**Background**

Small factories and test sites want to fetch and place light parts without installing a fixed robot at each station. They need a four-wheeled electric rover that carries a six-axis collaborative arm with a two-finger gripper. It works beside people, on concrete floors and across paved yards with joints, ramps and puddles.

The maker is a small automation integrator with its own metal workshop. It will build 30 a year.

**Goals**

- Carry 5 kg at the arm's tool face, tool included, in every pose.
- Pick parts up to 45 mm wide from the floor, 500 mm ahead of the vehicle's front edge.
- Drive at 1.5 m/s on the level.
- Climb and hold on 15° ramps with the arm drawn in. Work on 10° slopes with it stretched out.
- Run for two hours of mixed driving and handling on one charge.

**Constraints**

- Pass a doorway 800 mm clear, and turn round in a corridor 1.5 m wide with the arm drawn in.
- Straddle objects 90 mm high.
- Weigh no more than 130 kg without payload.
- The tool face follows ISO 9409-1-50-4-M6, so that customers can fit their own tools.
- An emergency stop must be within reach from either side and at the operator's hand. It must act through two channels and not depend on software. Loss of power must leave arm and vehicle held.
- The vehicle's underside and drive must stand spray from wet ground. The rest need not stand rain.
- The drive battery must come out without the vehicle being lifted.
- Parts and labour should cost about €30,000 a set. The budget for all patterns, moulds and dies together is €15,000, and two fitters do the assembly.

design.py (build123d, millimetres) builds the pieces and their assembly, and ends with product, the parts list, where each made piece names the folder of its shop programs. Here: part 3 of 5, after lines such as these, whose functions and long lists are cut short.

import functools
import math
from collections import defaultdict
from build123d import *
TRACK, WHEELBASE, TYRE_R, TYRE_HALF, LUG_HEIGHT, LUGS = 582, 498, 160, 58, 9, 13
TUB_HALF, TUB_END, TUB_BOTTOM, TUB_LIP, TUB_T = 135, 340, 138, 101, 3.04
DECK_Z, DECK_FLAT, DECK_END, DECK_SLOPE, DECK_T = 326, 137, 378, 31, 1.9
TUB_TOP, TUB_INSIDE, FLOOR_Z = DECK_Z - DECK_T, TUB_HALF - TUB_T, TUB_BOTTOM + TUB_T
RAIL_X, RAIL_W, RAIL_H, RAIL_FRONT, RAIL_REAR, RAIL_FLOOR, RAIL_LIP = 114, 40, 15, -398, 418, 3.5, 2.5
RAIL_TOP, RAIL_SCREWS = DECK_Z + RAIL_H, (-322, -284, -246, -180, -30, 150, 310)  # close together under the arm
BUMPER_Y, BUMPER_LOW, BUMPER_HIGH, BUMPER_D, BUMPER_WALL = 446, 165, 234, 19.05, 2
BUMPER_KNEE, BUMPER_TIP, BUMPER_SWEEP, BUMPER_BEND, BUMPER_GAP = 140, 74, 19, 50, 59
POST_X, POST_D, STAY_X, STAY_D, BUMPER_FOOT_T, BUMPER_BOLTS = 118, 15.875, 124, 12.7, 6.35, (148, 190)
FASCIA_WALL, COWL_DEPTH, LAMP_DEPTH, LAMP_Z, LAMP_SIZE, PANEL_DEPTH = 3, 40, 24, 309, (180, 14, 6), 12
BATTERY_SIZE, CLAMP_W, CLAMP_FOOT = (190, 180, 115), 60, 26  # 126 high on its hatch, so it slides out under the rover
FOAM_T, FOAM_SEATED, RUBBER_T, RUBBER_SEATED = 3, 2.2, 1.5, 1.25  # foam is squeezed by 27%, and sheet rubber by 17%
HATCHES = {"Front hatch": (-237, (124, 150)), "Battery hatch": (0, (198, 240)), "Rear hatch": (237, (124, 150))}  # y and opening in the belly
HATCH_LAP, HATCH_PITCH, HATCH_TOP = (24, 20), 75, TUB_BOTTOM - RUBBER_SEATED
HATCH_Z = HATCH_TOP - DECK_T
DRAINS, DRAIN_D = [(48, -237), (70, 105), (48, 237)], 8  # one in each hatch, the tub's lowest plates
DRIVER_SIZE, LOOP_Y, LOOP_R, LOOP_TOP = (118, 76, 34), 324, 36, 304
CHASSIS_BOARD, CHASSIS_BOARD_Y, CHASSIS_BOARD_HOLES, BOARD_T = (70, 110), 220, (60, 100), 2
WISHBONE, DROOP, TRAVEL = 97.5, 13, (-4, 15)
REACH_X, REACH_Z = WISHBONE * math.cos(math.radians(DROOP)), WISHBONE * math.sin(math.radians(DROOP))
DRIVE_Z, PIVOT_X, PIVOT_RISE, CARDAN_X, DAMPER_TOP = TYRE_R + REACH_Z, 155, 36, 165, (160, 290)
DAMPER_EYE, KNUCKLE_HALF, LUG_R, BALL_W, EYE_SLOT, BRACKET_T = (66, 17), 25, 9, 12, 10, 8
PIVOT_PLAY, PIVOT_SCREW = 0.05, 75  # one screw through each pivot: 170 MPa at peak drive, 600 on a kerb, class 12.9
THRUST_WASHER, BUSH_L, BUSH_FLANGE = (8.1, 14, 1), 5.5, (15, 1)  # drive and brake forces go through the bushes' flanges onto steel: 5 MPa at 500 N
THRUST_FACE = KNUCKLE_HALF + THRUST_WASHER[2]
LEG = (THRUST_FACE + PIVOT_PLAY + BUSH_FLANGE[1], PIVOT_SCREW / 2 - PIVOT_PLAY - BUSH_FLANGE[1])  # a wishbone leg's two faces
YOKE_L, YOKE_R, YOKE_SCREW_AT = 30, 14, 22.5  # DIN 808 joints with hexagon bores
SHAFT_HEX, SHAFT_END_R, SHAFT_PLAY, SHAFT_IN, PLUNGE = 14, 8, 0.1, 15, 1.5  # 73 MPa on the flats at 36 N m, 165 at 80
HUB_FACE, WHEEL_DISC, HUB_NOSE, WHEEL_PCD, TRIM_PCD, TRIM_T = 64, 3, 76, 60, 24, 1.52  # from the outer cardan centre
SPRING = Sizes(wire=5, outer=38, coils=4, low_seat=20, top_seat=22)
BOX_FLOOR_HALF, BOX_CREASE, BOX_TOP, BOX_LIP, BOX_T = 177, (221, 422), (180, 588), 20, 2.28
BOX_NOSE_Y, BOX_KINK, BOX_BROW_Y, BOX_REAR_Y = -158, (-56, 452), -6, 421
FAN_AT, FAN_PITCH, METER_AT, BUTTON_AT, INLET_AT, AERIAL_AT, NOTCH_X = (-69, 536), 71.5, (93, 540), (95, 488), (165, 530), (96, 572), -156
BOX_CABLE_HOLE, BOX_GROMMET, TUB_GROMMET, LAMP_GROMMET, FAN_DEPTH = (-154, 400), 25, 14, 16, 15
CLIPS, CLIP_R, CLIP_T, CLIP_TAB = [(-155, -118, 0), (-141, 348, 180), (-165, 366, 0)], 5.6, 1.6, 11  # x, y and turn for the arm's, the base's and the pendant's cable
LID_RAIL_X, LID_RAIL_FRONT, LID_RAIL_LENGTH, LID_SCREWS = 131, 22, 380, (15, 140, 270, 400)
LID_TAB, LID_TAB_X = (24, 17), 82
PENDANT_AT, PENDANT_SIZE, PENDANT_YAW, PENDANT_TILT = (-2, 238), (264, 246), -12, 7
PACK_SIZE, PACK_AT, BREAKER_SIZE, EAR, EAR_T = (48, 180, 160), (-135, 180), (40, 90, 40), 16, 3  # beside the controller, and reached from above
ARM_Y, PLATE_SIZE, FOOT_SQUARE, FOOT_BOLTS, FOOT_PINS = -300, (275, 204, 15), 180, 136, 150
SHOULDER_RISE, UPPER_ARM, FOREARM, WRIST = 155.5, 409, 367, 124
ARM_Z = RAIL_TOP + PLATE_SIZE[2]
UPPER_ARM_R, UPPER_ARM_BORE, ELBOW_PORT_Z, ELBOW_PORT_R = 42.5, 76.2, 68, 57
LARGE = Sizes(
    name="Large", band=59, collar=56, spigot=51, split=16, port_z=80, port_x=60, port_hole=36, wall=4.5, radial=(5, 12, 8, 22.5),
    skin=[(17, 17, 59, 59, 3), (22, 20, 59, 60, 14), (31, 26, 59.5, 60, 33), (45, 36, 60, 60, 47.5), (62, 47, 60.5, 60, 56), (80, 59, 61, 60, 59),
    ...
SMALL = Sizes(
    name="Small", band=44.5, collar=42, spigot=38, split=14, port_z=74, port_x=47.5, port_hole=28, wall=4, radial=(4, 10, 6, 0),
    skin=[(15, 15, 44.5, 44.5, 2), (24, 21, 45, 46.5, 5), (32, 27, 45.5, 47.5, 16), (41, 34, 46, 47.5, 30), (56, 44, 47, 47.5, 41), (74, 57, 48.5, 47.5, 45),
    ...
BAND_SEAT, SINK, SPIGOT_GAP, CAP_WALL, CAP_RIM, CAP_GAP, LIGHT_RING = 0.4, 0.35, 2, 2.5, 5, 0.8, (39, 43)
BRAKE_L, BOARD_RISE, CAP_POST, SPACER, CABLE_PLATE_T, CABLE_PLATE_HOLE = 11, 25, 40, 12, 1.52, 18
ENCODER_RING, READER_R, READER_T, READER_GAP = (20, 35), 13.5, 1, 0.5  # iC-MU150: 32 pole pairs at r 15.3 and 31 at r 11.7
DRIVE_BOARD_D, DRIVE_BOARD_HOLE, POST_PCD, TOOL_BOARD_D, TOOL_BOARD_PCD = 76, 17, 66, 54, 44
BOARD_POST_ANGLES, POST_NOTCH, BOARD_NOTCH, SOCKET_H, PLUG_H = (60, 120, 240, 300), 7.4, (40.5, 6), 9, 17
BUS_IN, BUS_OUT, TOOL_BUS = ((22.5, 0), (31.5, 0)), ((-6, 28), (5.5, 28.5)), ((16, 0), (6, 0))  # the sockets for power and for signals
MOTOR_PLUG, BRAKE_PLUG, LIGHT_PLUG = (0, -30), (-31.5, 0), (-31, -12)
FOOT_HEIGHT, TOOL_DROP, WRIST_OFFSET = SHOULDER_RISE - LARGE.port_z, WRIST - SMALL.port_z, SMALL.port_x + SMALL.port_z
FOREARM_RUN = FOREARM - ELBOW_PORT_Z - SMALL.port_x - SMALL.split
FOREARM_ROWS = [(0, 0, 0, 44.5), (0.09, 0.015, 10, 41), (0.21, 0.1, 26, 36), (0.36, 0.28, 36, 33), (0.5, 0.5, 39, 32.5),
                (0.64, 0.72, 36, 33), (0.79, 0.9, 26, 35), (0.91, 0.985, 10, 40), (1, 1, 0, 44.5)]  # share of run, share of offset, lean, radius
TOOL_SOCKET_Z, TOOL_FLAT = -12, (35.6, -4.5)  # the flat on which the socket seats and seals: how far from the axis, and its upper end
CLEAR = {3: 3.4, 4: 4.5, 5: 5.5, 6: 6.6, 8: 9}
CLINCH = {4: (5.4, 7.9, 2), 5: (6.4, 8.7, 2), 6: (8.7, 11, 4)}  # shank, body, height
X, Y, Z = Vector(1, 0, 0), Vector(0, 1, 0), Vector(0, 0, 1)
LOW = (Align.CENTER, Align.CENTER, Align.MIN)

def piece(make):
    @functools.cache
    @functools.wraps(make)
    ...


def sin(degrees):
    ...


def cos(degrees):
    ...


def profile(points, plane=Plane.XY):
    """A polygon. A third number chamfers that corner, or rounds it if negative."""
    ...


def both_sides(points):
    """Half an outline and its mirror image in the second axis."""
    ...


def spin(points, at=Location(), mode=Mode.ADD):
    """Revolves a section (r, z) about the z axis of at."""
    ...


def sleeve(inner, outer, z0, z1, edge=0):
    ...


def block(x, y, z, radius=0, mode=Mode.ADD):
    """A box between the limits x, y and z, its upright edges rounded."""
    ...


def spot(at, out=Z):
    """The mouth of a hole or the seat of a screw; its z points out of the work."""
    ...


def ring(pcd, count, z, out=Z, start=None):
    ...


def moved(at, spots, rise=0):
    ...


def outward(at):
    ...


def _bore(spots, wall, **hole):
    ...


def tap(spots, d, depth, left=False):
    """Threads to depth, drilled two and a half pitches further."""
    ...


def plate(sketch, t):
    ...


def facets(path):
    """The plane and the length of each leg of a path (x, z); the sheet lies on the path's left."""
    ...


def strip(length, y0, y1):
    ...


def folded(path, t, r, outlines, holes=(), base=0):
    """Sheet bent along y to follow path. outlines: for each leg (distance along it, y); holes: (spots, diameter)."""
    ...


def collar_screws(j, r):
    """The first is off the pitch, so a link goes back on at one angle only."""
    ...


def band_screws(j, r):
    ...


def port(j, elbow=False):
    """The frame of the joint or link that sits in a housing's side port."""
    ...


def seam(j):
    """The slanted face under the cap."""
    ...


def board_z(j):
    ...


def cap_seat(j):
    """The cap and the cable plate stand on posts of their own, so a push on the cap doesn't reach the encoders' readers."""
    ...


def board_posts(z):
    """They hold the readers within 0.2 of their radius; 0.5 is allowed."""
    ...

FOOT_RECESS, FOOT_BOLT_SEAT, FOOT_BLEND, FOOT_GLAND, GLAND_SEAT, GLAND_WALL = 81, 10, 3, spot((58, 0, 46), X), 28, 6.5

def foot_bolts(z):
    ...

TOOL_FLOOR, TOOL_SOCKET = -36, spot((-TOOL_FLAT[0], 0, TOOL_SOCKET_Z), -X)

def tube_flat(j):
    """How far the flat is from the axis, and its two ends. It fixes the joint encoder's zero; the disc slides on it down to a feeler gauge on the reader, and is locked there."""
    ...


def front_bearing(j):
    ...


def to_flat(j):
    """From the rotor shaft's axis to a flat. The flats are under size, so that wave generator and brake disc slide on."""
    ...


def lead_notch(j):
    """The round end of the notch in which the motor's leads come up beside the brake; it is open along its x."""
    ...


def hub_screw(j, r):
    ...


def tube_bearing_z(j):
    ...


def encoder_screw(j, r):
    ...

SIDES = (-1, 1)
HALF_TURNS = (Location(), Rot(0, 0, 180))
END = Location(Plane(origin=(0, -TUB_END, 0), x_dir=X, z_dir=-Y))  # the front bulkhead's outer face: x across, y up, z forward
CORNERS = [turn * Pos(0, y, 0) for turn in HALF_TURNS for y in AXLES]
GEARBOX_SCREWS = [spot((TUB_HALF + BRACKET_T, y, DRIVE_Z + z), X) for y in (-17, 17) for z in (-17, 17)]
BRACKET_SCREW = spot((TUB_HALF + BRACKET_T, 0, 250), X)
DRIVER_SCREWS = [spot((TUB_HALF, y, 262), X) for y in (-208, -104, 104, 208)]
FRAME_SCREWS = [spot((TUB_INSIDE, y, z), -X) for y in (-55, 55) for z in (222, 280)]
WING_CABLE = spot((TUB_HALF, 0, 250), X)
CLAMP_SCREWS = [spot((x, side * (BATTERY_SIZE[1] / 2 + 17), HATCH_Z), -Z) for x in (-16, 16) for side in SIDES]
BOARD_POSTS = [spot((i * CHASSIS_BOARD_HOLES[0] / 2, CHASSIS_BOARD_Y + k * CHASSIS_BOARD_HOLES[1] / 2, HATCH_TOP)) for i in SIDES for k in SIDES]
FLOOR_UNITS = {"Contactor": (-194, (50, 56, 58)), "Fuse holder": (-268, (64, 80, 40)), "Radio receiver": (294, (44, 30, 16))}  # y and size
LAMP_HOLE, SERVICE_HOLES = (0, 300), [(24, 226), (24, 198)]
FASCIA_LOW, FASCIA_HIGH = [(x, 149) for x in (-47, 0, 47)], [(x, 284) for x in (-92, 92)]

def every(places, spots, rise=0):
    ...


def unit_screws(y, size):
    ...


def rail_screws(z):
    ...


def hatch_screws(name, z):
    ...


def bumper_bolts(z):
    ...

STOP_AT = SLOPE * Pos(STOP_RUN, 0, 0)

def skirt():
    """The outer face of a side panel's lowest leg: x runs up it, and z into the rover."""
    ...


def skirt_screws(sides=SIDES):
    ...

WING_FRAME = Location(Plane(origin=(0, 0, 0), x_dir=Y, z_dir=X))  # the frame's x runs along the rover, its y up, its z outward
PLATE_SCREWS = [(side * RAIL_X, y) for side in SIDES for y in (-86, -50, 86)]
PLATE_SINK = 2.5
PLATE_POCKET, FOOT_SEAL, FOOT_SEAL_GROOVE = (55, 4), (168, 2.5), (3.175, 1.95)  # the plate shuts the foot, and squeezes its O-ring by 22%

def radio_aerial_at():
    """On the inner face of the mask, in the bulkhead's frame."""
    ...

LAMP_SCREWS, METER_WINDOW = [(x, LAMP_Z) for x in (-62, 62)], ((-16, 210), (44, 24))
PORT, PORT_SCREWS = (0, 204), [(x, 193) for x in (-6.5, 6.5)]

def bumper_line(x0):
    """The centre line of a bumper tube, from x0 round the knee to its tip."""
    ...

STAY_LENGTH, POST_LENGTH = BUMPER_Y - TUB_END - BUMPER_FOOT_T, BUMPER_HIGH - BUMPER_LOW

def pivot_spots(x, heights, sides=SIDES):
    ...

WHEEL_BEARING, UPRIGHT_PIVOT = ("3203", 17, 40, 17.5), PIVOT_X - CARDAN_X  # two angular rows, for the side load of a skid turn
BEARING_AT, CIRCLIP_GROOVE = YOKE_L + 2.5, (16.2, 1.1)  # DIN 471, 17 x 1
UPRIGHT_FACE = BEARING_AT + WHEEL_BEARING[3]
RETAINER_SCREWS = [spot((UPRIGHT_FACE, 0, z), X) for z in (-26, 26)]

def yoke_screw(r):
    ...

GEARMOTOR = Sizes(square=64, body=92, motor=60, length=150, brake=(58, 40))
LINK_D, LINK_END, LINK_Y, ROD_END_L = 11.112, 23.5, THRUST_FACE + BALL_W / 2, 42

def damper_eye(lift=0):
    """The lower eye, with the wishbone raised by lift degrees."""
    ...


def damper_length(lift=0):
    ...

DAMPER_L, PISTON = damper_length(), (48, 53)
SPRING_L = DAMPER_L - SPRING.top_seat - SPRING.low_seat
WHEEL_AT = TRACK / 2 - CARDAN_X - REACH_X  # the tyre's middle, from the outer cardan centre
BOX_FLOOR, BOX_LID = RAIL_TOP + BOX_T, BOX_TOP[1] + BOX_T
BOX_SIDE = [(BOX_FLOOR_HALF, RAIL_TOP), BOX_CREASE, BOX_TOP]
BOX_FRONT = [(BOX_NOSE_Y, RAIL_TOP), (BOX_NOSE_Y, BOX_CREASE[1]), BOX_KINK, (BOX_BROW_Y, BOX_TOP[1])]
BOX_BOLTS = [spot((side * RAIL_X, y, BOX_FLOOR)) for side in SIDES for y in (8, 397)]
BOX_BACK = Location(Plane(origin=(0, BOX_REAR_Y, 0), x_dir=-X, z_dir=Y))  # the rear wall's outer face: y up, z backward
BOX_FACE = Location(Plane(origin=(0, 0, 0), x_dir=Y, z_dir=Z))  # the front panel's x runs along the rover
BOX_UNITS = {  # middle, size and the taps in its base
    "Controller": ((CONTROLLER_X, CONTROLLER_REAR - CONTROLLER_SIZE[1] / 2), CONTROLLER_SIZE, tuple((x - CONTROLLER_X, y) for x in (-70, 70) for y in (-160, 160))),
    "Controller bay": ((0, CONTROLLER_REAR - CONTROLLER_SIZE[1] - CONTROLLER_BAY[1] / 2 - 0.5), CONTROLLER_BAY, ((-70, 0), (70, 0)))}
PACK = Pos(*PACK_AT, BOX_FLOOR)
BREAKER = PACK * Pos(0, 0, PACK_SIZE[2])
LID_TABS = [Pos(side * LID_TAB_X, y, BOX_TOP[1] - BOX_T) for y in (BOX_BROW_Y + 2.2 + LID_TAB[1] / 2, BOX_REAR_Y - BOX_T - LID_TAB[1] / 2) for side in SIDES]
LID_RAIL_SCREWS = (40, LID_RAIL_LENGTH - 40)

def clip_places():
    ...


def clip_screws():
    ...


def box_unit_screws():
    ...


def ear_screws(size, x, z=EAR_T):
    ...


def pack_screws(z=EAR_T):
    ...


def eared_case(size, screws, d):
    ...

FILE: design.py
@piece
def make_arm_battery():
    with BuildPart() as battery:
        eared_case(PACK_SIZE, pack_screws(), 5)
        tap(ear_screws(BREAKER_SIZE, 0, PACK_SIZE[2]), 4, 7)
    return battery.part


@piece
def make_breaker():
    with BuildPart() as breaker:
        eared_case(BREAKER_SIZE, ear_screws(BREAKER_SIZE, 0), 4)
        with Locations((0, -20, BREAKER_SIZE[2]), (0, 20, BREAKER_SIZE[2])):
            Box(12, 6, 10, align=LOW)  # the toggles
    return breaker.part


@piece
def make_lid_tab():
    with BuildPart() as tab:
        with BuildSketch(mode=Mode.PRIVATE) as sketch:
            RectangleRounded(*LID_TAB, 2)
            Circle(CLINCH[4][0] / 2, mode=Mode.SUBTRACT)
        plate(sketch.sketch, BOX_T)
    return tab.part


def tab_screws(z):
    return [spot((at.position.X, at.position.Y, z)) for at in LID_TABS]


def lid_screws(z):
    return [spot((side * (BOX_TOP[0] - 13), y, z)) for side in SIDES for y in LID_SCREWS]


def lid_rail_screws(z):
    return [spot((side * LID_RAIL_X, LID_RAIL_FRONT + y, z)) for side in SIDES for y in LID_RAIL_SCREWS]


def along(line, z):
    """Where a line of points (u, z) passes the height z."""
    (a, b), (c, d) = next((p, q) for p, q in zip(line, line[1:]) if z <= q[1] or q == line[-1])
    return a + (c - a) * (z - b) / (d - b)


@piece
def make_box_hull():
    side = [*BOX_SIDE, (BOX_TOP[0] - BOX_LIP, BOX_TOP[1])]
    path, rear = [*[(-x, z) for x, z in reversed(side)], *side], BOX_REAR_Y - BOX_T
    lip, upper, lower, floor = (length for _, length in facets(path)[:4])
    nose, brow, kink = BOX_NOSE_Y + BOX_T, BOX_BROW_Y + 2.6, (BOX_KINK[1] - BOX_CREASE[1] - 2.9) / (BOX_TOP[1] - BOX_CREASE[1]) * upper
    slant = [(0, nose + 12.5), (1.9, nose + 12.5), (kink, BOX_KINK[0] + 2.4), (upper - 4.2, brow), (upper, brow), (upper, rear), (0, rear)]
    belly = [(0, nose), (lower - 5, nose), (lower - 1.9, nose + 5), (lower, nose + 5), (lower, rear), (0, rear)]
    outlines = [belly, slant, strip(lip, brow, rear)]
    with BuildPart() as hull:
        folded(path, BOX_T, 2.5, [outlines[2], [(upper - s, y) for s, y in slant], [(lower - s, y) for s, y in belly], strip(floor, nose, rear), *outlines],
               [(BOX_BOLTS, CLEAR[6]), (box_unit_screws(), CLEAR[5]), (moved(PACK, pack_screws(0)), CLINCH[5][0]), (clip_screws(), CLEAR[4]),
                (lid_screws(BOX_TOP[1]), CLINCH[4][0]), ([spot((*BOX_CABLE_HOLE, RAIL_TOP))], BOX_GROMMET)], base=3)
    return hull.part


@piece
def make_box_front():
    path = BOX_FRONT[::-1]
    (_, brow), (_, shelf), (_, chin) = facets(path)
    top, kink, crease, floor = (along(BOX_SIDE, z) for _, z in path)
    taper = lambda length, a, b: [(0, -a), (3, -a), (length - 4, -b), (length, -b), (length, b), (length - 4, b), (3, a), (0, a)]
    window = [(chin, 128), (chin - 33, 128, -2), (chin - 33, along(BOX_SIDE, RAIL_TOP + 33))]
    lower = taper(chin, crease, floor)
    with BuildPart() as front:
        folded(path, BOX_T, 2.5, [taper(brow, top, kink), taper(shelf, kink, crease), [*lower[:4], *window, *lower[6:]]], base=1)
    return front.part


def back_spot(at, z=0):
    return spot((-at[0], at[1], z))


def fan_screws(z):
    return [back_spot((FAN_AT[0] + i * FAN_PITCH / 2, FAN_AT[1] + k * FAN_PITCH / 2), z) for i in SIDES for k in SIDES]


METER_SIZE, INLET_SCREWS = (50, 30), [back_spot((INLET_AT[0] + side * 15, INLET_AT[1])) for side in SIDES]


@piece
def make_box_back():
    with BuildPart() as back:
        with BuildSketch(mode=Mode.PRIVATE) as sketch:
            add(profile(both_sides([(x, z, -4) for x, z in BOX_SIDE])))
            for spots, d in (([back_spot(FAN_AT)], 76), (fan_screws(0), CLEAR[4]), ([back_spot(BUTTON_AT)], 16.2), ([back_spot(AERIAL_AT)], 6.5), ([back_spot(INLET_AT)], 20),
                             (INLET_SCREWS, CLEAR[3])):
                with Locations(*[s.position for s in spots]):
                    Circle(d / 2, mode=Mode.SUBTRACT)
            with Locations(back_spot(METER_AT).position):
                Rectangle(*METER_SIZE, mode=Mode.SUBTRACT)
            with Locations(back_spot((NOTCH_X, BOX_TOP[1])).position):
                SlotOverall(48, 26, rotation=90, mode=Mode.SUBTRACT)
        plate(sketch.sketch, BOX_T)
    return back.part


@piece
def make_box_lid():
    with BuildPart() as lid:
        with BuildSketch(mode=Mode.PRIVATE) as sketch:
            add(profile(both_sides([(BOX_TOP[0], BOX_BROW_Y - 2, -3), (BOX_TOP[0], BOX_REAR_Y, -3)])))
            for spots, d in ((lid_screws(0) + tab_screws(0), CLEAR[4]), (lid_rail_screws(0), CLINCH[4][0])):
                with Locations(*[s.position for s in spots]):
                    Circle(d / 2, mode=Mode.SUBTRACT)
        plate(sketch.sketch, BOX_T)
    return lid.part


@piece
def make_fan():
    with BuildPart() as fan:
        block((-40, 40), (-40, 40), (-FAN_DEPTH, 0), 4)
        spin([(17, -FAN_DEPTH), (38, -FAN_DEPTH), (38, 0), (17, 0)], mode=Mode.SUBTRACT)
        with PolarLocations(27, 7):
            with Locations((0, 0, -FAN_DEPTH / 2)):
                Box(24, 20, 1.2, rotation=(35, 0, 0))
        tap(ring(FAN_PITCH * math.sqrt(2), 4, 0), 4, 9)
    return fan.part


@piece
def make_fan_guard():
    with BuildPart() as guard:
        for r in (7, 14.5, 22, 29.5, 37):
            spin(sleeve(r - 0.8, r + 0.8, 1, 2.6, -0.6))
        with PolarLocations(0, 4, 45):
            with Locations((27, 0, 0)):
                Box(40, 1.6, 1.6, align=LOW)
            with Locations((FAN_PITCH / math.sqrt(2), 0, 0)):
                Cylinder(4, 1.6, align=LOW)
                Hole(CLEAR[4] / 2)
    return guard.part


@piece
def make_inlet():
    with BuildPart() as inlet:
        block((-19, 19), (-14, 14), (0, 5.5), 4)
        block((-13, 13), (-14, 14), (5.5, 26), 4)
        block((-14.5, 14.5), (-17, 16), (26, 31), 4)
        block((-11, 11), (-33, -14), (12, 17), 3)  # the lever
        block((-5, 5), (14, 30), (18, 26), 2)  # the lid's hinge
        _bore([spot((side * 15, 0, 0), -Z) for side in SIDES], [(1.5, 0), (1.5, -4.4)], tap=3, tap_depth=4.4)
    return inlet.part


@piece
def make_aerial():
    with BuildPart() as aerial:
        spin([(0, -8), (3, -8), (3, 0), (4.5, 0), (4.5, 22, -2), (0, 22)])
        spin([(0, 0), (4, 0), (2.8, 70, -2), (0, 70)], spot((0, 0, 17), (0.62, 0.78, 0)))
    return aerial.part


PENDANT_FACE = Pos(0, 0, 42) * Rot(0, -PENDANT_TILT, 0)

PENDANT_STOP = PENDANT_FACE * Pos(PENDANT_SIZE[0] / 2 - 36, -PENDANT_SIZE[1] / 2 + 22, 0)


@piece
def make_pendant():
    """It stands on its two hand grips at z = 0."""
    x, y = PENDANT_SIZE
    with BuildPart() as pendant:
        for rise, less in ((-10, 16), (-5, 0), (0, 3)):
            with BuildSketch(Plane(PENDANT_FACE).offset(rise)):
                RectangleRounded(x - less, y - less, 24 - less / 2)
        loft(ruled=True)
        for middle, wide in ((45, 60), (-50, 40)):
            for plane, more in ((Plane.XY, 0), (Plane(PENDANT_FACE).offset(-8), 34)):
                with BuildSketch(plane):
                    with Locations((middle + more / 4, 0)):
                        RectangleRounded(wide + more, y - 70 + more, 14)
            loft()
        with BuildSketch(Plane(PENDANT_FACE)):
            with Locations((0, 18)):
                RectangleRounded(x - 20, y - 56, 12)
        extrude(amount=-1, mode=Mode.SUBTRACT)
        block((84, 110), (-70, 70), (18, 31), mode=Mode.SUBTRACT)
        with BuildSketch(Plane.YZ.offset(84)):
            with Locations((-25, 24.5)):
                SlotOverall(30, 10)
        extrude(amount=3.5)  # the enabling button, in its recess
        ribs = [(6.2 - 0.35 * k - deep, 10 + 4 * k + run) for k in range(4) for deep, run in ((0, 0), (1, 0), (1, 1.6), (0, 1.6))]
        spin([(0, -6), (7, -6), *ribs, (4.5, 28), (0, 28)], PENDANT_FACE * spot((70, y / 2 - 4, -8), Y))  # the cable's ribbed boot
    return pendant.part


@piece
def make_pendant_screen():
    with BuildPart() as screen:
        with BuildSketch():
            RectangleRounded(PENDANT_SIZE[0] - 20.4, PENDANT_SIZE[1] - 56.4, 12)
        extrude(amount=-1)
    return screen.part


# ======== Where each copy goes, in the order of assembly
# Screws are set with medium thread locker, unless they have a lock nut; those in the arm's joints are class 12.9.
# "glue" on a round seat is retaining compound.
places, bodies = defaultdict(list), defaultdict(list, chassis=[])
order, joins, joints, loops, couples, stops, springs, drives, cables, wheels = ([] for _ in range(10))
_steps, _uncapped = [order], []


def copy_of(name, body, at):
    places[name].append(at)
    bodies[body].append(copy := f"{name}-{len(places[name])}")
    return copy


def step(copies, way, travel=None):
    """way: the direction that the copies come from, or a list of moves from their place outward."""
    how = {"path": way} if isinstance(way, list) else {"from": way, "travel": travel or 120}
    _steps[-1].append({"put": copies, **(how if _steps[-1] else {})})


def put(name, body, at, way=None, join=None, travel=None):
    """One copy; it comes along its own z unless a way is given. join: (how, other copies)."""
    copy = copy_of(name, body, at)
    step([copy], way or outward(at), travel)
    joins.extend([copy, other, join[0]] for other in join[1:]) if join else None
    return copy


def put_all(name, body, spots, join=None, travel=None, then=()):
    """Copies that come along their own z; those that come the same way share a step. then: further moves outward."""
    ways, copies = defaultdict(list), [copy_of(name, body, at) for at in spots]
    for copy, at in zip(copies, spots):
        ways[tuple(round(v, 4) for v in outward(at))].append(copy)
        joins.extend([[copy, join[1], join[0]]] if join else [])
    for way, some in ways.items():
        step(some, [Vector(way) * travel, *then] if then else Vector(way), travel)
    return copies


def screws(kind, d, length, body, spots, *then):
    return put_all(f"{kind} screw M{d}x{length}", body, spots, travel=length + 1, then=then)


def clinch(d, sheet, spots, t, *then):
    """Clinch nuts on the far side of a sheet of thickness t from these screw seats."""
    put_all(f"Clinch nut M{d}", "chassis", [s * Pos(0, 0, -t) * Rot(180, 0, 0) for s in spots], ("press", sheet), 4, then)


class group:
    """What is built aside, and then put in as one."""

    def __init__(self, name, way, travel=None):
        self.name, self.way, self.travel = name, way, travel

    def __enter__(self):
        _steps.append([])

    def __exit__(self, *fault):
        steps = _steps.pop()
        _steps[-1].append({"group": self.name, "steps": steps})
        step(["@" + self.name], self.way, self.travel)


def bearing(size, at, way, inner, outer, seated="press"):
    """inner, outer: the body of that ring and the copy that it sits on or in."""
    rings = [copy_of(f"Bearing {size[0]} {ring} ring", body, at) for ring, (body, seat) in (("inner", inner), ("outer", outer))]
    step(rings, way)
    joins.extend([ring, seat, how] for ring, (body, seat), how in zip(rings, (inner, outer), ("press", seated)) if seat)
    return rings


def hinge(name, on, moves, at, axis, **more):
    joints.append({"name": name, "type": "hinge", "on": on, "moves": moves, "at": at, "axis": axis, **more})


def point(at, *xyz):
    return (at * Pos(*xyz)).position


def way(at, *xyz):
    return (point(at, *xyz) - at.position).normalized()


def run(body, at, *stations):
    """Stations of a cable, each (x, y, z, dx, dy, dz) in the frame at."""
    return [[body, point(at, *s[:3]), way(at, *s[3:])] for s in stations]


def reverse(stations):
    return [[body, at, -heading] for body, at, heading in reversed(stations)]


def cable(d, stations, finish="black rubber"):
    cables.append({"d": d, "finish": finish, "through": stations})


HERE = Location()


def build_corner(number, at):
    name = lambda what: f"{what} {number}"
    out, along_y, inboard = way(at, 1, 0, 0), way(at, 0, 1, 0), -math.copysign(1, (HALF_TURNS[number > 2].inverse() * at).position.Y)
    arm = Vector(cos(DROOP), 0, -sin(DROOP))
    inner, outer = Vector(CARDAN_X, 0, DRIVE_Z), Vector(CARDAN_X + REACH_X, 0, TYRE_R)
    frame = lambda origin, x, z: at * Location(Plane(origin=origin, x_dir=x, z_dir=z))
    drive, spider_in, slider, shaft, spider_out, wheel, upright, wishbone = map(name, ("drive", "inner spider", "plunge", "half-shaft", "outer spider", "wheel", "upright", "wishbone"))
    lock = lambda body, yoke: put("Set screw M5x6", body, yoke * yoke_screw((SHAFT_HEX - SHAFT_PLAY) / 2 + 6), travel=KNUCKLE_HALF if body == wheel else 8)

    motor_at = frame((TUB_INSIDE, 0, DRIVE_Z), Y * inboard, X)
    motor = [copy_of("Gearmotor", "chassis", motor_at), copy_of("Gearmotor shaft", drive, motor_at)]
    step(motor, [out * -55, Z * 200])
    top, low = DRIVE_Z + PIVOT_RISE, DRIVE_Z - PIVOT_RISE
    with group(name("bracket with washers"), out):
        bracket = put("Corner bracket", "chassis", at)
        put_all("Thrust washer", "chassis", moved(at, pivot_spots(PIVOT_X, (low, top))), ("glue", bracket))
    screws("Cap", 5, 20, "chassis", moved(at, GEARBOX_SCREWS))
    screws("Cap", 5, 14, "chassis", moved(at, [BRACKET_SCREW]))

    shaft_at, shaft_back, axle_at, drive_at = frame(inner, Y, arm), frame(outer, Y, -arm), frame(outer, Z, X), frame(inner, Z, -X)
    with group(name("half-shaft with joints"), out):
        put("Half-shaft", shaft, shaft_at)
        for near, near_body, far, far_body, cross in ((shaft_at, slider, drive_at, drive, spider_in), (shaft_back, shaft, axle_at, wheel, spider_out)):
            step([copy_of("Yoke", near_body, near), copy_of("Spider", cross, far), copy_of("Yoke", far_body, far)], -outward(near))
        lock(shaft, shaft_back)
    lock(drive, drive_at)
    upright_at = at * Pos(outer)
    with group(name("upright with axle"), out):
        knuckle = put("Upright", upright, upright_at)
        put_all("Thrust washer", upright, moved(upright_at, pivot_spots(UPRIGHT_PIVOT, (-PIVOT_RISE, PIVOT_RISE))), ("glue", knuckle))
        race = bearing(WHEEL_BEARING, axle_at * Pos(0, 0, BEARING_AT), out, (wheel, None), (upright, knuckle), "glue")[0]
        put("Bearing retainer", upright, axle_at * Pos(0, 0, UPRIGHT_FACE))
        screws("Button", 4, 8, upright, moved(upright_at, RETAINER_SCREWS, DECK_T))
        axle = put("Axle", wheel, axle_at, join=("press", race))
        put("Circlip 17", wheel, axle_at * Pos(0, 0, BEARING_AT), -out, ("snap", axle), 40)
    lock(wheel, axle_at)

    wishbone_at = at * Pos(PIVOT_X, 0, top) * Rot(0, DROOP, 0)
    with group(name("bushed wishbone"), [Z * 40, out * 160]):
        bone = put("Wishbone", wishbone, wishbone_at)
        for y, facing in zip(LEG, SIDES):
            put_all("Pivot bush", wishbone, [wishbone_at * spot((x, side * y, 0), Y * side * facing) for x in (0, WISHBONE) for side in SIDES], ("press", bone), BUSH_L + 2, [Z * 40])
    for side, letter in zip(SIDES, "ab"):
        link, link_at = name("link") + letter, frame((PIVOT_X, side * LINK_Y, low), Y.cross(arm), arm)
        with group(link + " with ends", along_y * side, 20):
            put("Link rod", link, link_at)
            for end, eye_name, nut in ((link_at, "Rod end", "Thin nut M8"), (link_at * Pos(0, 0, WISHBONE) * Rot(0, 180, 0), "Left-hand rod end", "Left-hand thin nut M8")):
                with group(f"{eye_name.lower()} {len(places[eye_name]) + 1}", -outward(end)):
                    put(eye_name, link, end)
                    put(nut, link, end * Pos(0, 0, LINK_END - 4))
        hinge(link, "chassis", link, link_at.position, -along_y)  # its ends are ball joints that only swing about the screws
        loops.append({"between": [link, upright], "at": point(link_at, 0, 0, WISHBONE), "axis": along_y})
    for body, base, x, heights in (("chassis", at, PIVOT_X, (low, top)), (upright, upright_at, UPRIGHT_PIVOT, (-PIVOT_RISE, PIVOT_RISE))):
        # The lower nut clamps both balls. The upper one seats on its screw's shoulder, and leaves the wishbone its play.
        heads, ends = ([base * spot((x, side * y, z), side * Y) for z, y in zip(heights, (THRUST_FACE + BALL_W, PIVOT_SCREW / 2))] for side in (-inboard, inboard))
        put_all("Shoulder screw 8x75", body, heads, travel=PIVOT_SCREW + 12)
        put_all("Washer M6", body, ends, travel=12)
        put_all("Lock nut M6", body, moved(HERE, ends, 1.6), travel=12)

    lean, damper, rod = Vector(DAMPER_TOP[0], 0, DAMPER_TOP[1]) - damper_eye(), name("damper"), name("damper rod")
    damper_at = frame(damper_eye(), Y.cross(lean), lean)
    strut = [copy_of("Damper body", damper, damper_at), copy_of("Damper rod", rod, damper_at), copy_of("Spring", damper, damper_at * Pos(0, 0, SPRING.low_seat))]
    step(strut, way(damper_at, 1, 0, 0))
    for body, z in ((wishbone, 0), ("chassis", DAMPER_L)):
        put("Shoulder screw 8x30", body, damper_at * spot((0, KNUCKLE_HALF, z), Y), travel=42)

    hinge(wishbone, "chassis", wishbone, wishbone_at.position, -along_y, range=TRAVEL)  # 7 down and 25 up at the wheel
    hinge(upright, wishbone, upright, point(wishbone_at, WISHBONE, 0, 0), along_y)
    hinge(damper, "chassis", damper, point(damper_at, 0, 0, DAMPER_L), along_y)
    joints.append({"name": rod, "type": "slide", "on": damper, "moves": rod, "at": damper_at.position, "axis": outward(damper_at),
                   "range": [round(DAMPER_L - damper_length(lift), 2) for lift in TRAVEL]})
    hinge(wheel, upright, wheel, axle_at.position, X)
    hinge(spider_out, wheel, spider_out, axle_at.position, Z)
    hinge(shaft, spider_out, shaft, axle_at.position, Y)
    joints.append({"name": slider, "type": "slide", "on": shaft, "moves": slider, "at": shaft_at.position, "axis": outward(shaft_at)})
    hinge(drive, "chassis", drive, drive_at.position, X)
    hinge(spider_in, drive, spider_in, drive_at.position, Z)
    loops.extend([{"between": [rod, wishbone], "at": damper_at.position, "axis": along_y},
                  *[{"between": [slider, spider_in], "at": drive_at.position + Y * side * (YOKE_R - 3), "axis": Y} for side in SIDES]])
    stops.extend({"joint": wishbone, "at": lift, "between": strut[:2]} for lift in TRAVEL)
    springs.append({"copy": strut[2], "from": [rod, point(damper_at, 0, 0, SPRING.low_seat)], "to": [damper, point(damper_at, 0, 0, SPRING.low_seat + SPRING_L)]})
    # 1.27 N m x 30 x 0.94, and 1.5 m/s. Each brake closes when its supply goes, and holds more than its drive gives: 1.3 N m x 30 / 0.16 m = 244 N.
    # On the level it stops from full speed in 0.3 m, at 0.42 g; it would tip at 0.58.
    drives.append({"joint": wheel, "by": motor, "rated": 36, "peak": 80, "speed": 540, "brake": True})
    for d, y, bend, finish in ((12, 109, 38, "orange rubber"), (5, 79, 30, "green rubber")):  # 3 x 4 mm2 with the brake's pair, and the encoder's lead
        face, back = TUB_INSIDE - DRIVER_SIZE[2], DRIVE_Z + GEARMOTOR.motor / 2
        cable(d, run("chassis", at, (face - bend, inboard * y, back, 0, 0, 1), (face, inboard * y, back + bend, 1, 0, 0)), finish)
    return wheel, axle_at


def fit_wheel(body, axle_at):
    middle = axle_at * Pos(0, 0, WHEEL_AT)
    unit = [copy_of("Rim", body, middle), copy_of("Tyre", body, Location(Plane(origin=middle.position, x_dir=-Y, z_dir=-X)) * Rot(0, 0, -3))]
    step(unit, outward(axle_at))
    wheels.append([body, unit[1]])
    screws("Cap", 8, 12, body, moved(axle_at, ring(WHEEL_PCD, 4, HUB_FACE + WHEEL_DISC)))
    for k, name in enumerate(("Hub disc", "Hub triangle", "Hub washer plate")):
        put(name, body, axle_at * Pos(0, 0, HUB_NOSE + k * TRIM_T))
    screws("Button", 4, 12, body, moved(axle_at, ring(TRIM_PCD, 3, HUB_NOSE + 3 * TRIM_T, Z, 0)))


def fit_end(turn, rear):
    at = turn * END
    put("Grommet 16", "chassis", at * Pos(*LAMP_HOLE, 0), join=("snap", f"Bulkhead-{1 + rear}"), travel=10)
    put("Fascia gasket", "chassis", at, join=("glue", f"Bulkhead-{1 + rear}"))
    with group("rear fascia" if rear else "front fascia", outward(at)):
        fascia = put("Rear fascia" if rear else "Front fascia", "chassis", at)
        put_all("Insert M4", "chassis", [at * spot((x, y, 0), -Z) for x, y in FASCIA_HIGH], ("press", fascia))  # melted in with an iron
        put("Radio aerial", "chassis", at * radio_aerial_at(), join=("glue", fascia))
        put("Rear lamp" if rear else "Front lamp", "chassis", at * Pos(0, LAMP_Z, LAMP_DEPTH))
        screws("Cap", 3, 6, "chassis", [at * spot((x, y, LAMP_DEPTH - FASCIA_WALL), -Z) for x, y in LAMP_SCREWS])
        if rear:
            put("Voltmeter", "chassis", at * Pos(*METER_WINDOW[0], PANEL_DEPTH), join=("snap", fascia))
            for name, (x, y) in zip(("Supply socket", "Power button"), SERVICE_HOLES):
                put(name, "chassis", at * Pos(x, y, PANEL_DEPTH))
                put("Panel nut M16", "chassis", at * spot((x, y, PANEL_DEPTH - FASCIA_WALL), -Z))
        else:
            put("Port cover", "chassis", at * Pos(0, 0, PANEL_DEPTH))
            screws("Button", 3, 10, "chassis", [at * Pos(x, y, PANEL_DEPTH + TRIM_T) for x, y in PORT_SCREWS])
            put_all("Lock nut M3", "chassis", [at * spot((x, y, PANEL_DEPTH - FASCIA_WALL), -Z) for x, y in PORT_SCREWS])
    screws("Button", 4, 12, "chassis", [at * Pos(x, y, 6) for x, y in FASCIA_LOW])
    screws("Cap", 4, 8, "chassis", [at * spot((x, y, -TUB_T), -Z) for x, y in FASCIA_HIGH], Z * 80)
    with group("rear bumper" if rear else "front bumper", outward(at)):
        line = turn * Pos(0, -BUMPER_Y, BUMPER_LOW)
        tubes = [line, *[line * Pos(0, 0, POST_LENGTH) * Rot(0, flip, 0) for flip in (180, 0)]]
        lower = put("Bumper tube", "chassis", line)
        for side, upper in zip(SIDES, tubes[1:]):
            post = put("Bumper post", "chassis", line * Pos(side * POST_X, 0, 0), join=("weld", lower))
            put("Bumper horn", "chassis", upper, Z, ("weld", post))
            stay = put("Bumper stay", "chassis", line * Pos(side * STAY_X, 0, 0) * Rot(-90, 0, 0), join=("weld", lower))
            put("Bumper foot", "chassis", at * Pos(side * STAY_X, 0, 0), -outward(at), ("weld", stay))
        for k, tube in enumerate(tubes):
            path = bumper_line(BUMPER_GAP if k else 0)
            for tip, before in ((path[0], path[1]), (path[-1], path[-2])):
                put("Tube plug", "chassis", tube * spot(Vector(tip), Vector(tip) - Vector(before)), join=("press", f"Bumper horn-{len(places['Bumper horn']) - 2 + k}" if k else lower), travel=10)
    for side in SIDES:
        screws("Button", 6, 16, "chassis", [at * spot((side * STAY_X, z, BUMPER_FOOT_T)) for z in BUMPER_BOLTS], way(at, side, 0, 0) * 20, outward(at) * 140)


def fit_hatch(name):
    middle, (width, length) = HATCHES[name]
    with group(name.lower() + " fitted out", -Z, 200):
        hatch = put(name, "chassis", Pos(0, middle, HATCH_Z))
        if name == "Battery hatch":
            put("Battery tray", "chassis", Pos(0, 0, HATCH_TOP), join=("weld", hatch))
        put("Battery hatch gasket" if name == "Battery hatch" else "End hatch gasket", "chassis", Pos(0, middle, HATCH_TOP), join=("glue", hatch))
        put_all("Drain valve", "chassis", [spot((x, y, HATCH_Z), -Z) for x, y in DRAINS if abs(y - middle) < length / 2], ("snap", hatch), 10)
        for unit, (y, size) in FLOOR_UNITS.items():
            if abs(y - middle) < length / 2:
                put(unit, "chassis", Pos(0, y, HATCH_TOP))
                screws("Button", 4, 8, "chassis", unit_screws(y, size))
        if name == "Rear hatch":
            put_all("Standoff M3x12", "chassis", BOARD_POSTS, travel=8)
            put_all("Lock nut M3", "chassis", [s * Pos(0, 0, -DECK_T) * Rot(180, 0, 0) for s in BOARD_POSTS])
            put("Chassis board", "chassis", Pos(0, CHASSIS_BOARD_Y, HATCH_TOP + SPACER))
            screws("Cap", 3, 6, "chassis", moved(HERE, BOARD_POSTS, SPACER + BOARD_T))
        if name == "Battery hatch":
            put("Battery", "chassis", Pos(0, 0, HATCH_TOP + DECK_T), travel=200)
            for k, turn in enumerate(HALF_TURNS):
                with group(f"battery clamp {k + 1} with nuts", Z, 200):
                    clamp = put("Battery clamp", "chassis", turn * Pos(0, 0, HATCH_TOP) * Rot(0, 0, 90))
                    clinch(5, clamp, moved(turn, CLAMP_SCREWS[::2], -DECK_T), DECK_T)
                    put("Battery pad", "chassis", turn * Pos(0, 15 - BATTERY_SIZE[1] / 2, HATCH_TOP + DECK_T + BATTERY_SIZE[2] + FOAM_SEATED), -Z, ("glue", clamp))
            screws("Button", 5, 8, "chassis", CLAMP_SCREWS)
    screws("Button", 5, 10, "chassis", hatch_screws(name, HATCH_Z))


def build_chassis():
    tub = put("Tub", "chassis", HERE)
    clinch(4, tub, rail_screws(TUB_TOP), TUB_T, Y * 2 * TUB_END)
    clinch(5, tub, every(CORNERS, [BRACKET_SCREW], -BRACKET_T), TUB_T, Y * 2 * TUB_END)
    clinch(5, tub, [s for name in HATCHES for s in hatch_screws(name, TUB_BOTTOM)], TUB_T, Y * 2 * TUB_END)
    for k, turn in enumerate(HALF_TURNS):
        with group(f"bulkhead {k + 1} with nuts", outward(turn * END)):
            bulkhead = put("Bulkhead", "chassis", turn * END * Pos(0, 0, -TUB_T), join=("weld", tub))  # MIG, all round
            clinch(4, bulkhead, [turn * END * Pos(x, y, 0) for x, y in FASCIA_LOW], TUB_T)
            clinch(6, bulkhead, moved(turn * END, bumper_bolts(0)), TUB_T)
    for turn, rear in zip(HALF_TURNS, (False, True)):
        fit_end(turn, rear)
    axles = [build_corner(k + 1, at) for k, at in enumerate(CORNERS)]
    for turn in HALF_TURNS:
        for y in (-156, 156):
            put("Wheel driver", "chassis", turn * Location(Plane(origin=(TUB_INSIDE, y, 262), x_dir=Y, z_dir=-X)), [way(turn, -1, 0, 0) * 40, Z * 120])
        screws("Button", 4, 10, "chassis", moved(turn, DRIVER_SCREWS))
        with group(f"wing frame {len(places['Wing frame']) + 1}", way(turn, 1, 0, 0)):
            frame = put("Wing frame", "chassis", turn * WING_FRAME)
            clinch(5, frame, moved(turn, FRAME_SCREWS, -TUB_T), DECK_T)
            for side, lay in ((1, Pos(0, 0, DECK_T)), (-1, Pos(0, 0, 2 * DECK_T) * Rot(180, 0, 0))):
                with group(f"skirt strip {len(places['Skirt strip']) + 1}", -outward(turn * skirt())):
                    nut_strip = put("Skirt strip", "chassis", turn * skirt() * lay, join=("weld", frame))
                    clinch(4, nut_strip, moved(turn, skirt_screws([side]), -DECK_T), DECK_T)
        screws("Cap", 5, 8, "chassis", moved(turn, FRAME_SCREWS), way(turn, -1, 0, 0) * 40, Z * 150)
        put_all("Grommet 14", "chassis", [turn * WING_CABLE * Pos(0, 0, -TUB_T) * Rot(180, 0, 0)], ("snap", frame), 20, [Z * 120])
        put("Side panel", "chassis", turn, way(turn, 1, 0, 0))
        screws("Button", 4, 8, "chassis", moved(turn, skirt_screws()))
    put("Deck", "chassis", HERE)  # bedded in non-setting sealant
    for turn in HALF_TURNS:
        put("Stop guard", "chassis", turn * STOP_AT)
        put("Stop button", "chassis", turn * STOP_AT)
        put("Panel nut M22", "chassis", turn * STOP_AT * Pos(0, 0, -2 * DECK_T) * Rot(180, 0, 0), travel=21)
    for side in SIDES:
        put("Rail", "chassis", Pos(side * RAIL_X, RAIL_FRONT, DECK_Z))
    screws("Cap", 4, 12, "chassis", rail_screws(DECK_Z + RAIL_FLOOR))
    for name in HATCHES:
        fit_hatch(name)
    for wheel in axles:
        fit_wheel(*wheel)


def fit_enclosure():
    for s in BOX_BOLTS:
        put("Slot nut", "chassis", Pos(s.position.X, s.position.Y, RAIL_TOP), Y if s.position.Y > 0 else -Y)
    with group("enclosure", Z):
        hull = put("Enclosure hull", "chassis", HERE)
        clinch(4, hull, lid_screws(BOX_TOP[1]), BOX_T, Y * 450)
        clinch(5, hull, moved(PACK, pack_screws(0)), BOX_T)
        front = put("Enclosure front", "chassis", BOX_FACE, (Z - 2 * Y).normalized(), ("weld", hull))  # TIG, ground flush
        back = put("Enclosure back", "chassis", BOX_BACK * Pos(0, 0, -BOX_T), join=("weld", hull))
        for k, (at, screw) in enumerate(zip(LID_TABS, tab_screws(BOX_TOP[1]))):
            with group(f"lid tab {k + 1}", Z):
                clinch(4, put("Lid tab", "chassis", at, join=("weld", (front, back)[k // 2])), [screw], BOX_T)
        put("Grommet 25", "chassis", Pos(*BOX_CABLE_HOLE, BOX_FLOOR), join=("snap", hull), travel=20)
        put("Fan", "chassis", BOX_BACK * back_spot(FAN_AT, -BOX_T), [Y * -30, Z * 120])
        put("Fan guard", "chassis", BOX_BACK * back_spot(FAN_AT))
        screws("Button", 4, 12, "chassis", moved(BOX_BACK, fan_screws(1.6)))
        put("Power button", "chassis", BOX_BACK * back_spot(BUTTON_AT))
        put("Panel nut M16", "chassis", BOX_BACK * back_spot(BUTTON_AT, -BOX_T) * Rot(180, 0, 0), travel=18)
        put("Charge inlet", "chassis", BOX_BACK * back_spot(INLET_AT))
        screws("Cap", 3, 6, "chassis", [BOX_BACK * s * Pos(0, 0, -BOX_T) * Rot(180, 0, 0) for s in INLET_SCREWS], X * -60, Y * -30, Z * 100)
        put("Aerial", "chassis", BOX_BACK * back_spot(AERIAL_AT))
        put("Thin nut M6", "chassis", BOX_BACK * back_spot(AERIAL_AT, -BOX_T) * Rot(180, 0, 0), [Y * -30, Z * 60])
        for at, screw in zip(clip_places(), clip_screws()):
            out_of_box = [X * 60, Y * (200 - at.position.Y), Z * 280]
            put_all("Cable clip", "chassis", [at], travel=20, then=out_of_box)
            screws("Button", 4, 10, "chassis", [screw])
            put_all("Lock nut M4", "chassis", [at * Pos(CLIP_TAB, 0, CLIP_T)], travel=20, then=out_of_box)
        for name, ((x, y), size, taps) in reversed(BOX_UNITS.items()):
            put(name, "chassis", Pos(x, y, BOX_FLOOR), [Y * (size[1] / 2 + 20 - y), Z * 280] if y < 0 else Z, travel=280)
        screws("Button", 5, 8, "chassis", box_unit_screws())
    put("Battery meter", "chassis", BOX_BACK * back_spot(METER_AT), join=("snap", back))
    screws("Cap", 6, 10, "chassis", BOX_BOLTS)
    with group("arm battery with breakers", Z, 260):
        put("Arm battery", "chassis", PACK)
        put("Breaker block", "chassis", BREAKER)
        screws("Cap", 4, 8, "chassis", moved(BREAKER, ear_screws(BREAKER_SIZE, 0)))
    screws("Button", 5, 8, "chassis", moved(PACK, pack_screws()), Z * 250)
    with group("lid with rails", Z):
        lid = put("Enclosure lid", "chassis", Pos(0, 0, BOX_TOP[1]))
        clinch(4, lid, lid_rail_screws(BOX_LID), BOX_T)
        for side in SIDES:
            at = Pos(side * LID_RAIL_X, LID_RAIL_FRONT, BOX_LID)
            rail = put("Lid rail", "chassis", at)
            for y, end in ((0, -1), (LID_RAIL_LENGTH, 1)):
                put("Rail cap", "chassis", at * Location(Plane(origin=(0, y, 0), x_dir=X * -end, z_dir=Y * end)), join=("press", rail), travel=8)
        screws("Cap", 4, 8, "chassis", lid_rail_screws(BOX_LID + RAIL_FLOOR))
    screws("Button", 4, 8, "chassis", lid_screws(BOX_LID) + tab_screws(BOX_LID))
    unit = [copy_of("Pendant", "chassis", PENDANT), copy_of("Pendant screen", "chassis", PENDANT * PENDANT_FACE * Pos(0, 18, 0)), copy_of("Pendant stop", "chassis", PENDANT * PENDANT_STOP)]
    step(unit, Z)
    joins.append([unit[0], lid, "rests"])


def close_collar(j, at, body, colour):
    d, length = j.radial[:2]
    screws("Flat", d, length, body, moved(at, collar_screws(j, j.collar - SINK)))
    for turn in HALF_TURNS:
        put(f"{j.name} {colour} band", body, at * turn, way(at * turn, 0, 1, 0), travel=j.band + 2)
    screws("Flat", 3, 6, body, moved(at, band_screws(j, j.band)))


def build_joint(axis, j, at, out_at, body, out, comes, housing=None):
    """at, body: the housing's frame and link; out_at, out: those of the output flange."""
    n, up, rotor = j.name + " ", outward(at), axis + " rotor"
    place = lambda name, on, z=0, join=None, back=False, frame=at: put(name, on, frame * Pos(0, 0, z), -up if back else up, join)
    circle = lambda pattern, on, frame, z: screws("Cap", *pattern[:2], on, moved(frame, ring(pattern[3], pattern[2], z, -Z)))
    with group(axis, comes):
        shell = place(housing or n + "housing", body)
        with group(axis + " cartridge", -up):
            case = place(n + "motor case", body)
            stator = place(n + "stator", body, join=("glue", case))
            with group(axis + " rotor with bearings", up):
                shaft = place(n + "rotor shaft", rotor)
                magnets = place(n + "rotor", rotor, join=("glue", shaft))
                front = bearing(j.bearing, at * Pos(0, 0, front_bearing(j)), -up, (rotor, shaft), (body, None))
                bearing(j.bearing, at * Pos(0, 0, j.rear_bearing), up, (rotor, shaft), (body, None))
            place(n + "rotor seal", body, j.spline[1] + j.rotor_seal[2], ("press", case), back=True)
            reducer = [place(n + "wave generator", rotor, back=True)]
            place(n + "tube seal", rotor, j.spline[0] - 0.5, ("press", reducer[0]), back=True)
            reducer += [copy_of(n + "flexspline", out, out_at), copy_of(n + "circular spline", body, at)]
            step(reducer[1:], -up)
            joins.append([reducer[0], shaft, "glue"])  # retaining compound; the flats carry the torque
            place(n + "gear case", body, back=True)
            circle(j.tie_screws, body, at, j.tie_floor)
        step([copy_of(n + "roller inner ring", out, out_at), copy_of(n + "roller outer ring", body, at)], -up)
        circle(j.case_screws, body, at, j.roller[3])
        place(n + "joint seal", body, join=("press", shell), back=True)
        place(n + "rear plate", body)
        screws("Cap", 3, 12, body, moved(at, ring(j.tie_screws[3], 4, j.plate[1], Z, 0)))
        with group(axis + " output", -up):
            flange = place(n + "output flange", out, frame=out_at)
            place(n + "output tube", out, join=("glue", flange))
        circle(j.out_screws, out, out_at, j.web)
        step([copy_of(n + "brake", body, at), copy_of(n + "brake disc", rotor, at)], up)
        screws("Cap", 3, 16, body, moved(at, ring(j.brake[1], 3, j.plate[1] + BRAKE_L, Z, 15)))
        with group(axis + " encoder hub", up):
            hub = place(n + "encoder hub", rotor)
            bearing(j.tube_bearing, at * Pos(0, 0, tube_bearing_z(j)), up, (out, None), (rotor, hub), "glue")
            place("Motor encoder ring", rotor, tube_bearing_z(j) + j.tube_bearing[3], ("glue", hub))
        put("Set screw M3x4", rotor, at * hub_screw(j, to_flat(j) + 4), travel=10)
        put_all("Standoff M3x25", body, moved(at, board_posts(j.plate[1])), travel=8)
        put_all("Standoff M3x40", body, moved(at, ring(POST_PCD, 4, j.plate[1])), travel=8)
        with group(axis + " board", up):
            board = place("Drive board", body, board_z(j))
            put("Encoder reader", body, at * Pos(READER_R, 0, board_z(j) + BOARD_T), join=("solder", board))
            put("Encoder reader", body, at * Pos(-READER_R, 0, board_z(j)) * Rot(180, 0, 0), join=("solder", board))
        screws("Cap", 3, 6, body, moved(at, board_posts(board_z(j) + BOARD_T)))
        place(n + "joint encoder ring", out)
        put("Set screw M3x4", out, at * encoder_screw(j, tube_flat(j)[0] + 4), travel=5)
        tie = place("Cable plate", body, cap_seat(j) - CABLE_PLATE_T)
        place("Grommet 18", body, cap_seat(j), ("snap", tie))
        if axis == "J1":
            place("Status light", body, cap_seat(j), ("glue", tie))
    joins.append([front[1], case, "glue"])  # retaining compound
    _uncapped.append((j, at, body, axis == "J1"))
    hinge(rotor, body, rotor, at.position, up)
    carried = axis in ("J1", "J2")  # here the housing turns and the output flange stands
    couples.append({"follows": rotor, "drive": axis, "ratio": j.ratio if carried else -j.ratio, "between": reducer[:2], "unit": True})
    # Rated: 1.25 N m x 120 x 0.78, and 0.5 N m x 80 x 0.75. Peak: what the reducer bears.
    # The brakes hold 156 and 40 N m at the joint, and slip at 200 and 53 with the gear's friction: under that peak, and short of tipping the rover.
    drives.append({"joint": axis, "by": [stator, magnets], "brake": True, **({"rated": 117, "peak": 217, "speed": 180} if j is LARGE else {"rated": 30, "peak": 56, "speed": 360})})
    z, notch, (plug_x, plug_y) = board_z(j), lead_notch(j), BRAKE_PLUG
    if axis == "J1":
        cable(1.5, run(body, at, (*LIGHT_PLUG, z + 6, 0, 0, 1), (-22, -3, cap_seat(j) + 5, 1, 0.3, 0.2), (-12.5, 0, cap_seat(j) + 2, 1, 0, -1)), "yellow rubber")
    lean = max(1, j.brake[0] + 6 - j.stator[1])
    cable(4, run(body, at * notch, (0.3, 0, j.stator[3] - 1.5, 0.1 * lean, 0, 1), (lean, 0, j.plate[1] + 1, 0.15 * lean, 0, 1))
          + run(body, at, (3, -38.5, z - 2, 0, 0, 1), (8, -34.5, z + 18, 0, 0.35, 1), (0, -31, z + 27, -1, 0.2, 0), *plugged((MOTOR_PLUG[0] - 7, MOTOR_PLUG[1]), z)), "red rubber")
    cable(2, run(body, at, (4 - j.brake[0], 6, j.plate[1] + BRAKE_L, -0.3, 0, 1), (plug_x, plug_y, z - 5, 0, 0, 1)), "blue rubber")


def plugged(socket, z):
    """A lead's last stations: down through its plug into a socket on the board at z."""
    return [(*socket, z + BOARD_T + height, 0, 0, -1) for height in (PLUG_H, SOCKET_H)]


def fit_cap(j, at, body, lit):
    """A joint is closed last, when its wires are in."""
    put(j.name + " cap gasket", body, at * seam(j).location, outward(at))
    if lit:
        skirt = put("Base cap skirt", body, at)
        put("Base cap crown", body, at, join=("glue", put("Base cap light ring", body, at, join=("glue", skirt))))
    else:
        put(j.name + " cap", body, at)
    put_all("Cap screw M3x12", body, moved(at, ring(POST_PCD, 4, cap_seat(j) + 3)))

def through_tube(core, j, at, body, out):
    """The harness, from a joint's output flange through its tube to a socket on top of its board. core: 0 for power, 1 for signals."""
    z = board_z(j)
    over = [(12, 0, z + 32, 1, 0, 0), (26, 0, z + 28, 1, 0, -0.9)][:1 + core]
    return run(out, at, (0, 0, j.web - 4, 0, 0, 1), (0, 0, j.spline[1], 0, 0, 1)) + run(body, at, (0, 0, z + 20, 0, 0, 1), *over, *plugged(BUS_IN[core], z))


def to_port(core, j, at, body, elbow=False):
    """The harness, from a board's socket down round the motor and out through the side port."""
    mouth, side, z = port(j, elbow).position, j.plate[2] + 3.5, board_z(j)
    over = [(2, 30, z + 28, -1, -0.25, 0), (8, 31, z + 24, -0.7, -1, 0)][core]
    return reverse(run(body, at, over, *plugged(BUS_OUT[core], z))) + run(
        body, at, (9, 34, z + 17, 0, 0.3, -1), (2, side - 1.4, z - 3, 0, 0, -1), (side * cos(64), side * sin(64), j.plate[1] + 2, 0.6, -0.25, -1),
        (side * cos(28), side * sin(28), mouth.Z + 6, 0.7, -1, -0.7), (mouth.X + 6, 0, mouth.Z, 1, 0, 0))


ARM_BASE = Pos(0, ARM_Y, ARM_Z)
ELBOW_Z, WRIST_Y = ARM_Z + SHOULDER_RISE + UPPER_ARM, ARM_Y - FOREARM
J1_OUT = ARM_BASE * Pos(0, 0, FOOT_HEIGHT)
J1 = J1_OUT * Rot(0, 0, 180)
J2_OUT = J1 * port(LARGE)
J2, J3 = J2_OUT * Rot(0, 0, 180), Pos(0, 0, UPPER_ARM) * J2_OUT
J4 = Location(Plane(origin=(0, ARM_Y - ELBOW_PORT_Z, ELBOW_Z), x_dir=-X, z_dir=Y))
J5 = Location(Plane(origin=(-SMALL.port_x, WRIST_Y, ELBOW_Z), x_dir=Y, z_dir=-X))
J6 = Location(Plane(origin=(0, WRIST_Y, ELBOW_Z - SMALL.port_z), x_dir=-X, z_dir=Z))
GRIPPER = Pos(0, WRIST_Y, ELBOW_Z - WRIST)
PENDANT = Pos(*PENDANT_AT, BOX_LID) * Rot(0, 0, PENDANT_YAW)


def build_arm():
    plate = Pos(0, ARM_Y, RAIL_TOP)
    for x, y in sorted(PLATE_SCREWS, key=lambda p: -p[1]):
        put("Slot nut", "chassis", plate * Pos(x, y, 0), -Y)
    adapter = put("Adapter plate", "chassis", plate)
    screws("Cap", 6, 20, "chassis", [plate * Pos(x, y, PLATE_SIZE[2] - PLATE_SINK) for x, y in PLATE_SCREWS])
    put_all("Dowel 6x12", "chassis", moved(ARM_BASE, ring(FOOT_PINS, 2, -6, Z, 0)), ("press", adapter))
    put("Foot O-ring", "chassis", ARM_BASE * Pos(0, 0, FOOT_SEAL[1] / 2 - FOOT_SEAL_GROOVE[1]))
    put("Foot", "chassis", ARM_BASE)
    screws("Cap", 8, 25, "chassis", moved(ARM_BASE, foot_bolts(FOOT_BOLT_SEAT)))
    put("Gland M20", "chassis", ARM_BASE * FOOT_GLAND)
    with group("shoulder", Z):
        build_joint("J1", LARGE, J1, J1_OUT, "shoulder", "chassis", Z)
        with group("J2 with upper arm", -X):
            build_joint("J2", LARGE, J2, J2_OUT, "upper arm", "shoulder", -X)
            put("Upper arm", "upper arm", J2 * port(LARGE) * Pos(0, 0, UPPER_ARM / 2 - LARGE.port_x))
            close_collar(LARGE, J2 * port(LARGE), "upper arm", "blue")
        close_collar(LARGE, J2_OUT, "shoulder", "white")
    close_collar(LARGE, J1_OUT, "chassis", "blue")
    build_joint("J3", LARGE, J3, J4 * port(SMALL, True), "upper arm", "elbow", Z)
    close_collar(LARGE, J3 * port(LARGE), "upper arm", "blue")
    build_joint("J4", SMALL, J4, J4, "elbow", "forearm", X, "Elbow housing")
    close_collar(LARGE, J4 * port(SMALL, True), "elbow", "white")
    put("Forearm", "forearm", J4, -Y)
    close_collar(SMALL, J4, "forearm", "blue")
    build_joint("J5", SMALL, J5, J6 * port(SMALL), "forearm", "wrist", -Y)
    close_collar(SMALL, J5 * port(SMALL), "forearm", "blue")
    build_joint("J6", SMALL, J6, J6, "wrist", "tool", X)
    close_collar(SMALL, J6 * port(SMALL), "wrist", "white")
    with group("tool flange with board", -Z):
        put("Tool flange", "tool", J6)
        put_all("Standoff M3x12", "tool", moved(J6, ring(TOOL_BOARD_PCD, 2, TOOL_FLOOR)), travel=8)
        put("Tool board", "tool", J6 * Pos(0, 0, TOOL_FLOOR + SPACER))
        screws("Cap", 3, 6, "tool", moved(J6, ring(TOOL_BOARD_PCD, 2, TOOL_FLOOR + SPACER + BOARD_T)))
        put("Tool plug", "tool", Location(Plane(origin=(J6 * TOOL_SOCKET).position, x_dir=-Z, z_dir=X)) * Rot(0, 0, -25))
    close_collar(SMALL, J6, "tool", "blue")
    for joint in _uncapped:
        fit_cap(*joint)

    # A joint's turns are counted and stored by the controller, which keeps it within its range; without power its brake holds it.
    turn = 360  # the ranges are measured from this pose, with the elbow and the wrist bent 90 degrees
    for name, on, moves, at, limits in (("J1", "chassis", "shoulder", J1, (-turn, turn)), ("J2", "shoulder", "upper arm", J2, (-turn, turn)), ("J3", "upper arm", "elbow", J3, (-70, 250)),
                                        ("J4", "elbow", "forearm", J4, (-turn, turn)), ("J5", "forearm", "wrist", J5, (90 - turn, 90 + turn)), ("J6", "wrist", "tool", J6, (-turn, turn))):
        hinge(name, on, moves, at.position, outward(at), range=limits)
    gland, bend = FOOT_GLAND.position, [(a * WRIST_OFFSET, 0, -b * FOREARM_RUN, sin(lean), 0, -cos(lean)) for b, a, lean, r in FOREARM_ROWS[2:-1:2]]
    for core, d in enumerate((5, 2.5)):  # the signal wires run inside the bundle's sleeve, and leave it for their own plugs
        tube, side = functools.partial(through_tube, core), functools.partial(to_port, core)
        cable(d, run("chassis", ARM_BASE, (gland.X, 0, gland.Z, -1, 0, 0), (24, 0, gland.Z, -1, 0, 0)) + tube(LARGE, J1, "shoulder", "chassis"))
        cable(d, side(LARGE, J1, "shoulder") + tube(LARGE, J2, "upper arm", "shoulder")[1:])
        cable(d, side(LARGE, J2, "upper arm") + reverse(side(LARGE, J3, "upper arm")))
        cable(d, reverse(tube(LARGE, J3, "upper arm", "elbow")[1:]) + reverse(side(SMALL, J4, "elbow", True)))
        cable(d, reverse(tube(SMALL, J4, "elbow", "forearm")) + run("forearm", J4, *bend) + reverse(side(SMALL, J5, "forearm")))
        cable(d, reverse(tube(SMALL, J5, "forearm", "wrist")[1:]) + reverse(side(SMALL, J6, "wrist")))
        cable(d, reverse(tube(SMALL, J6, "wrist", "tool")) + run("tool", J6, *[(8, 0, -2, 1, 0, -0.4)][core:], *plugged(TOOL_BUS[core], TOOL_FLOOR + SPACER)))
    cable(3, run("tool", J6, (-17, 0, TOOL_FLOOR + 19, -0.5, 0, 1), (7 - TOOL_FLAT[0], 0, TOOL_SOCKET_Z, -1, 0, 0)))
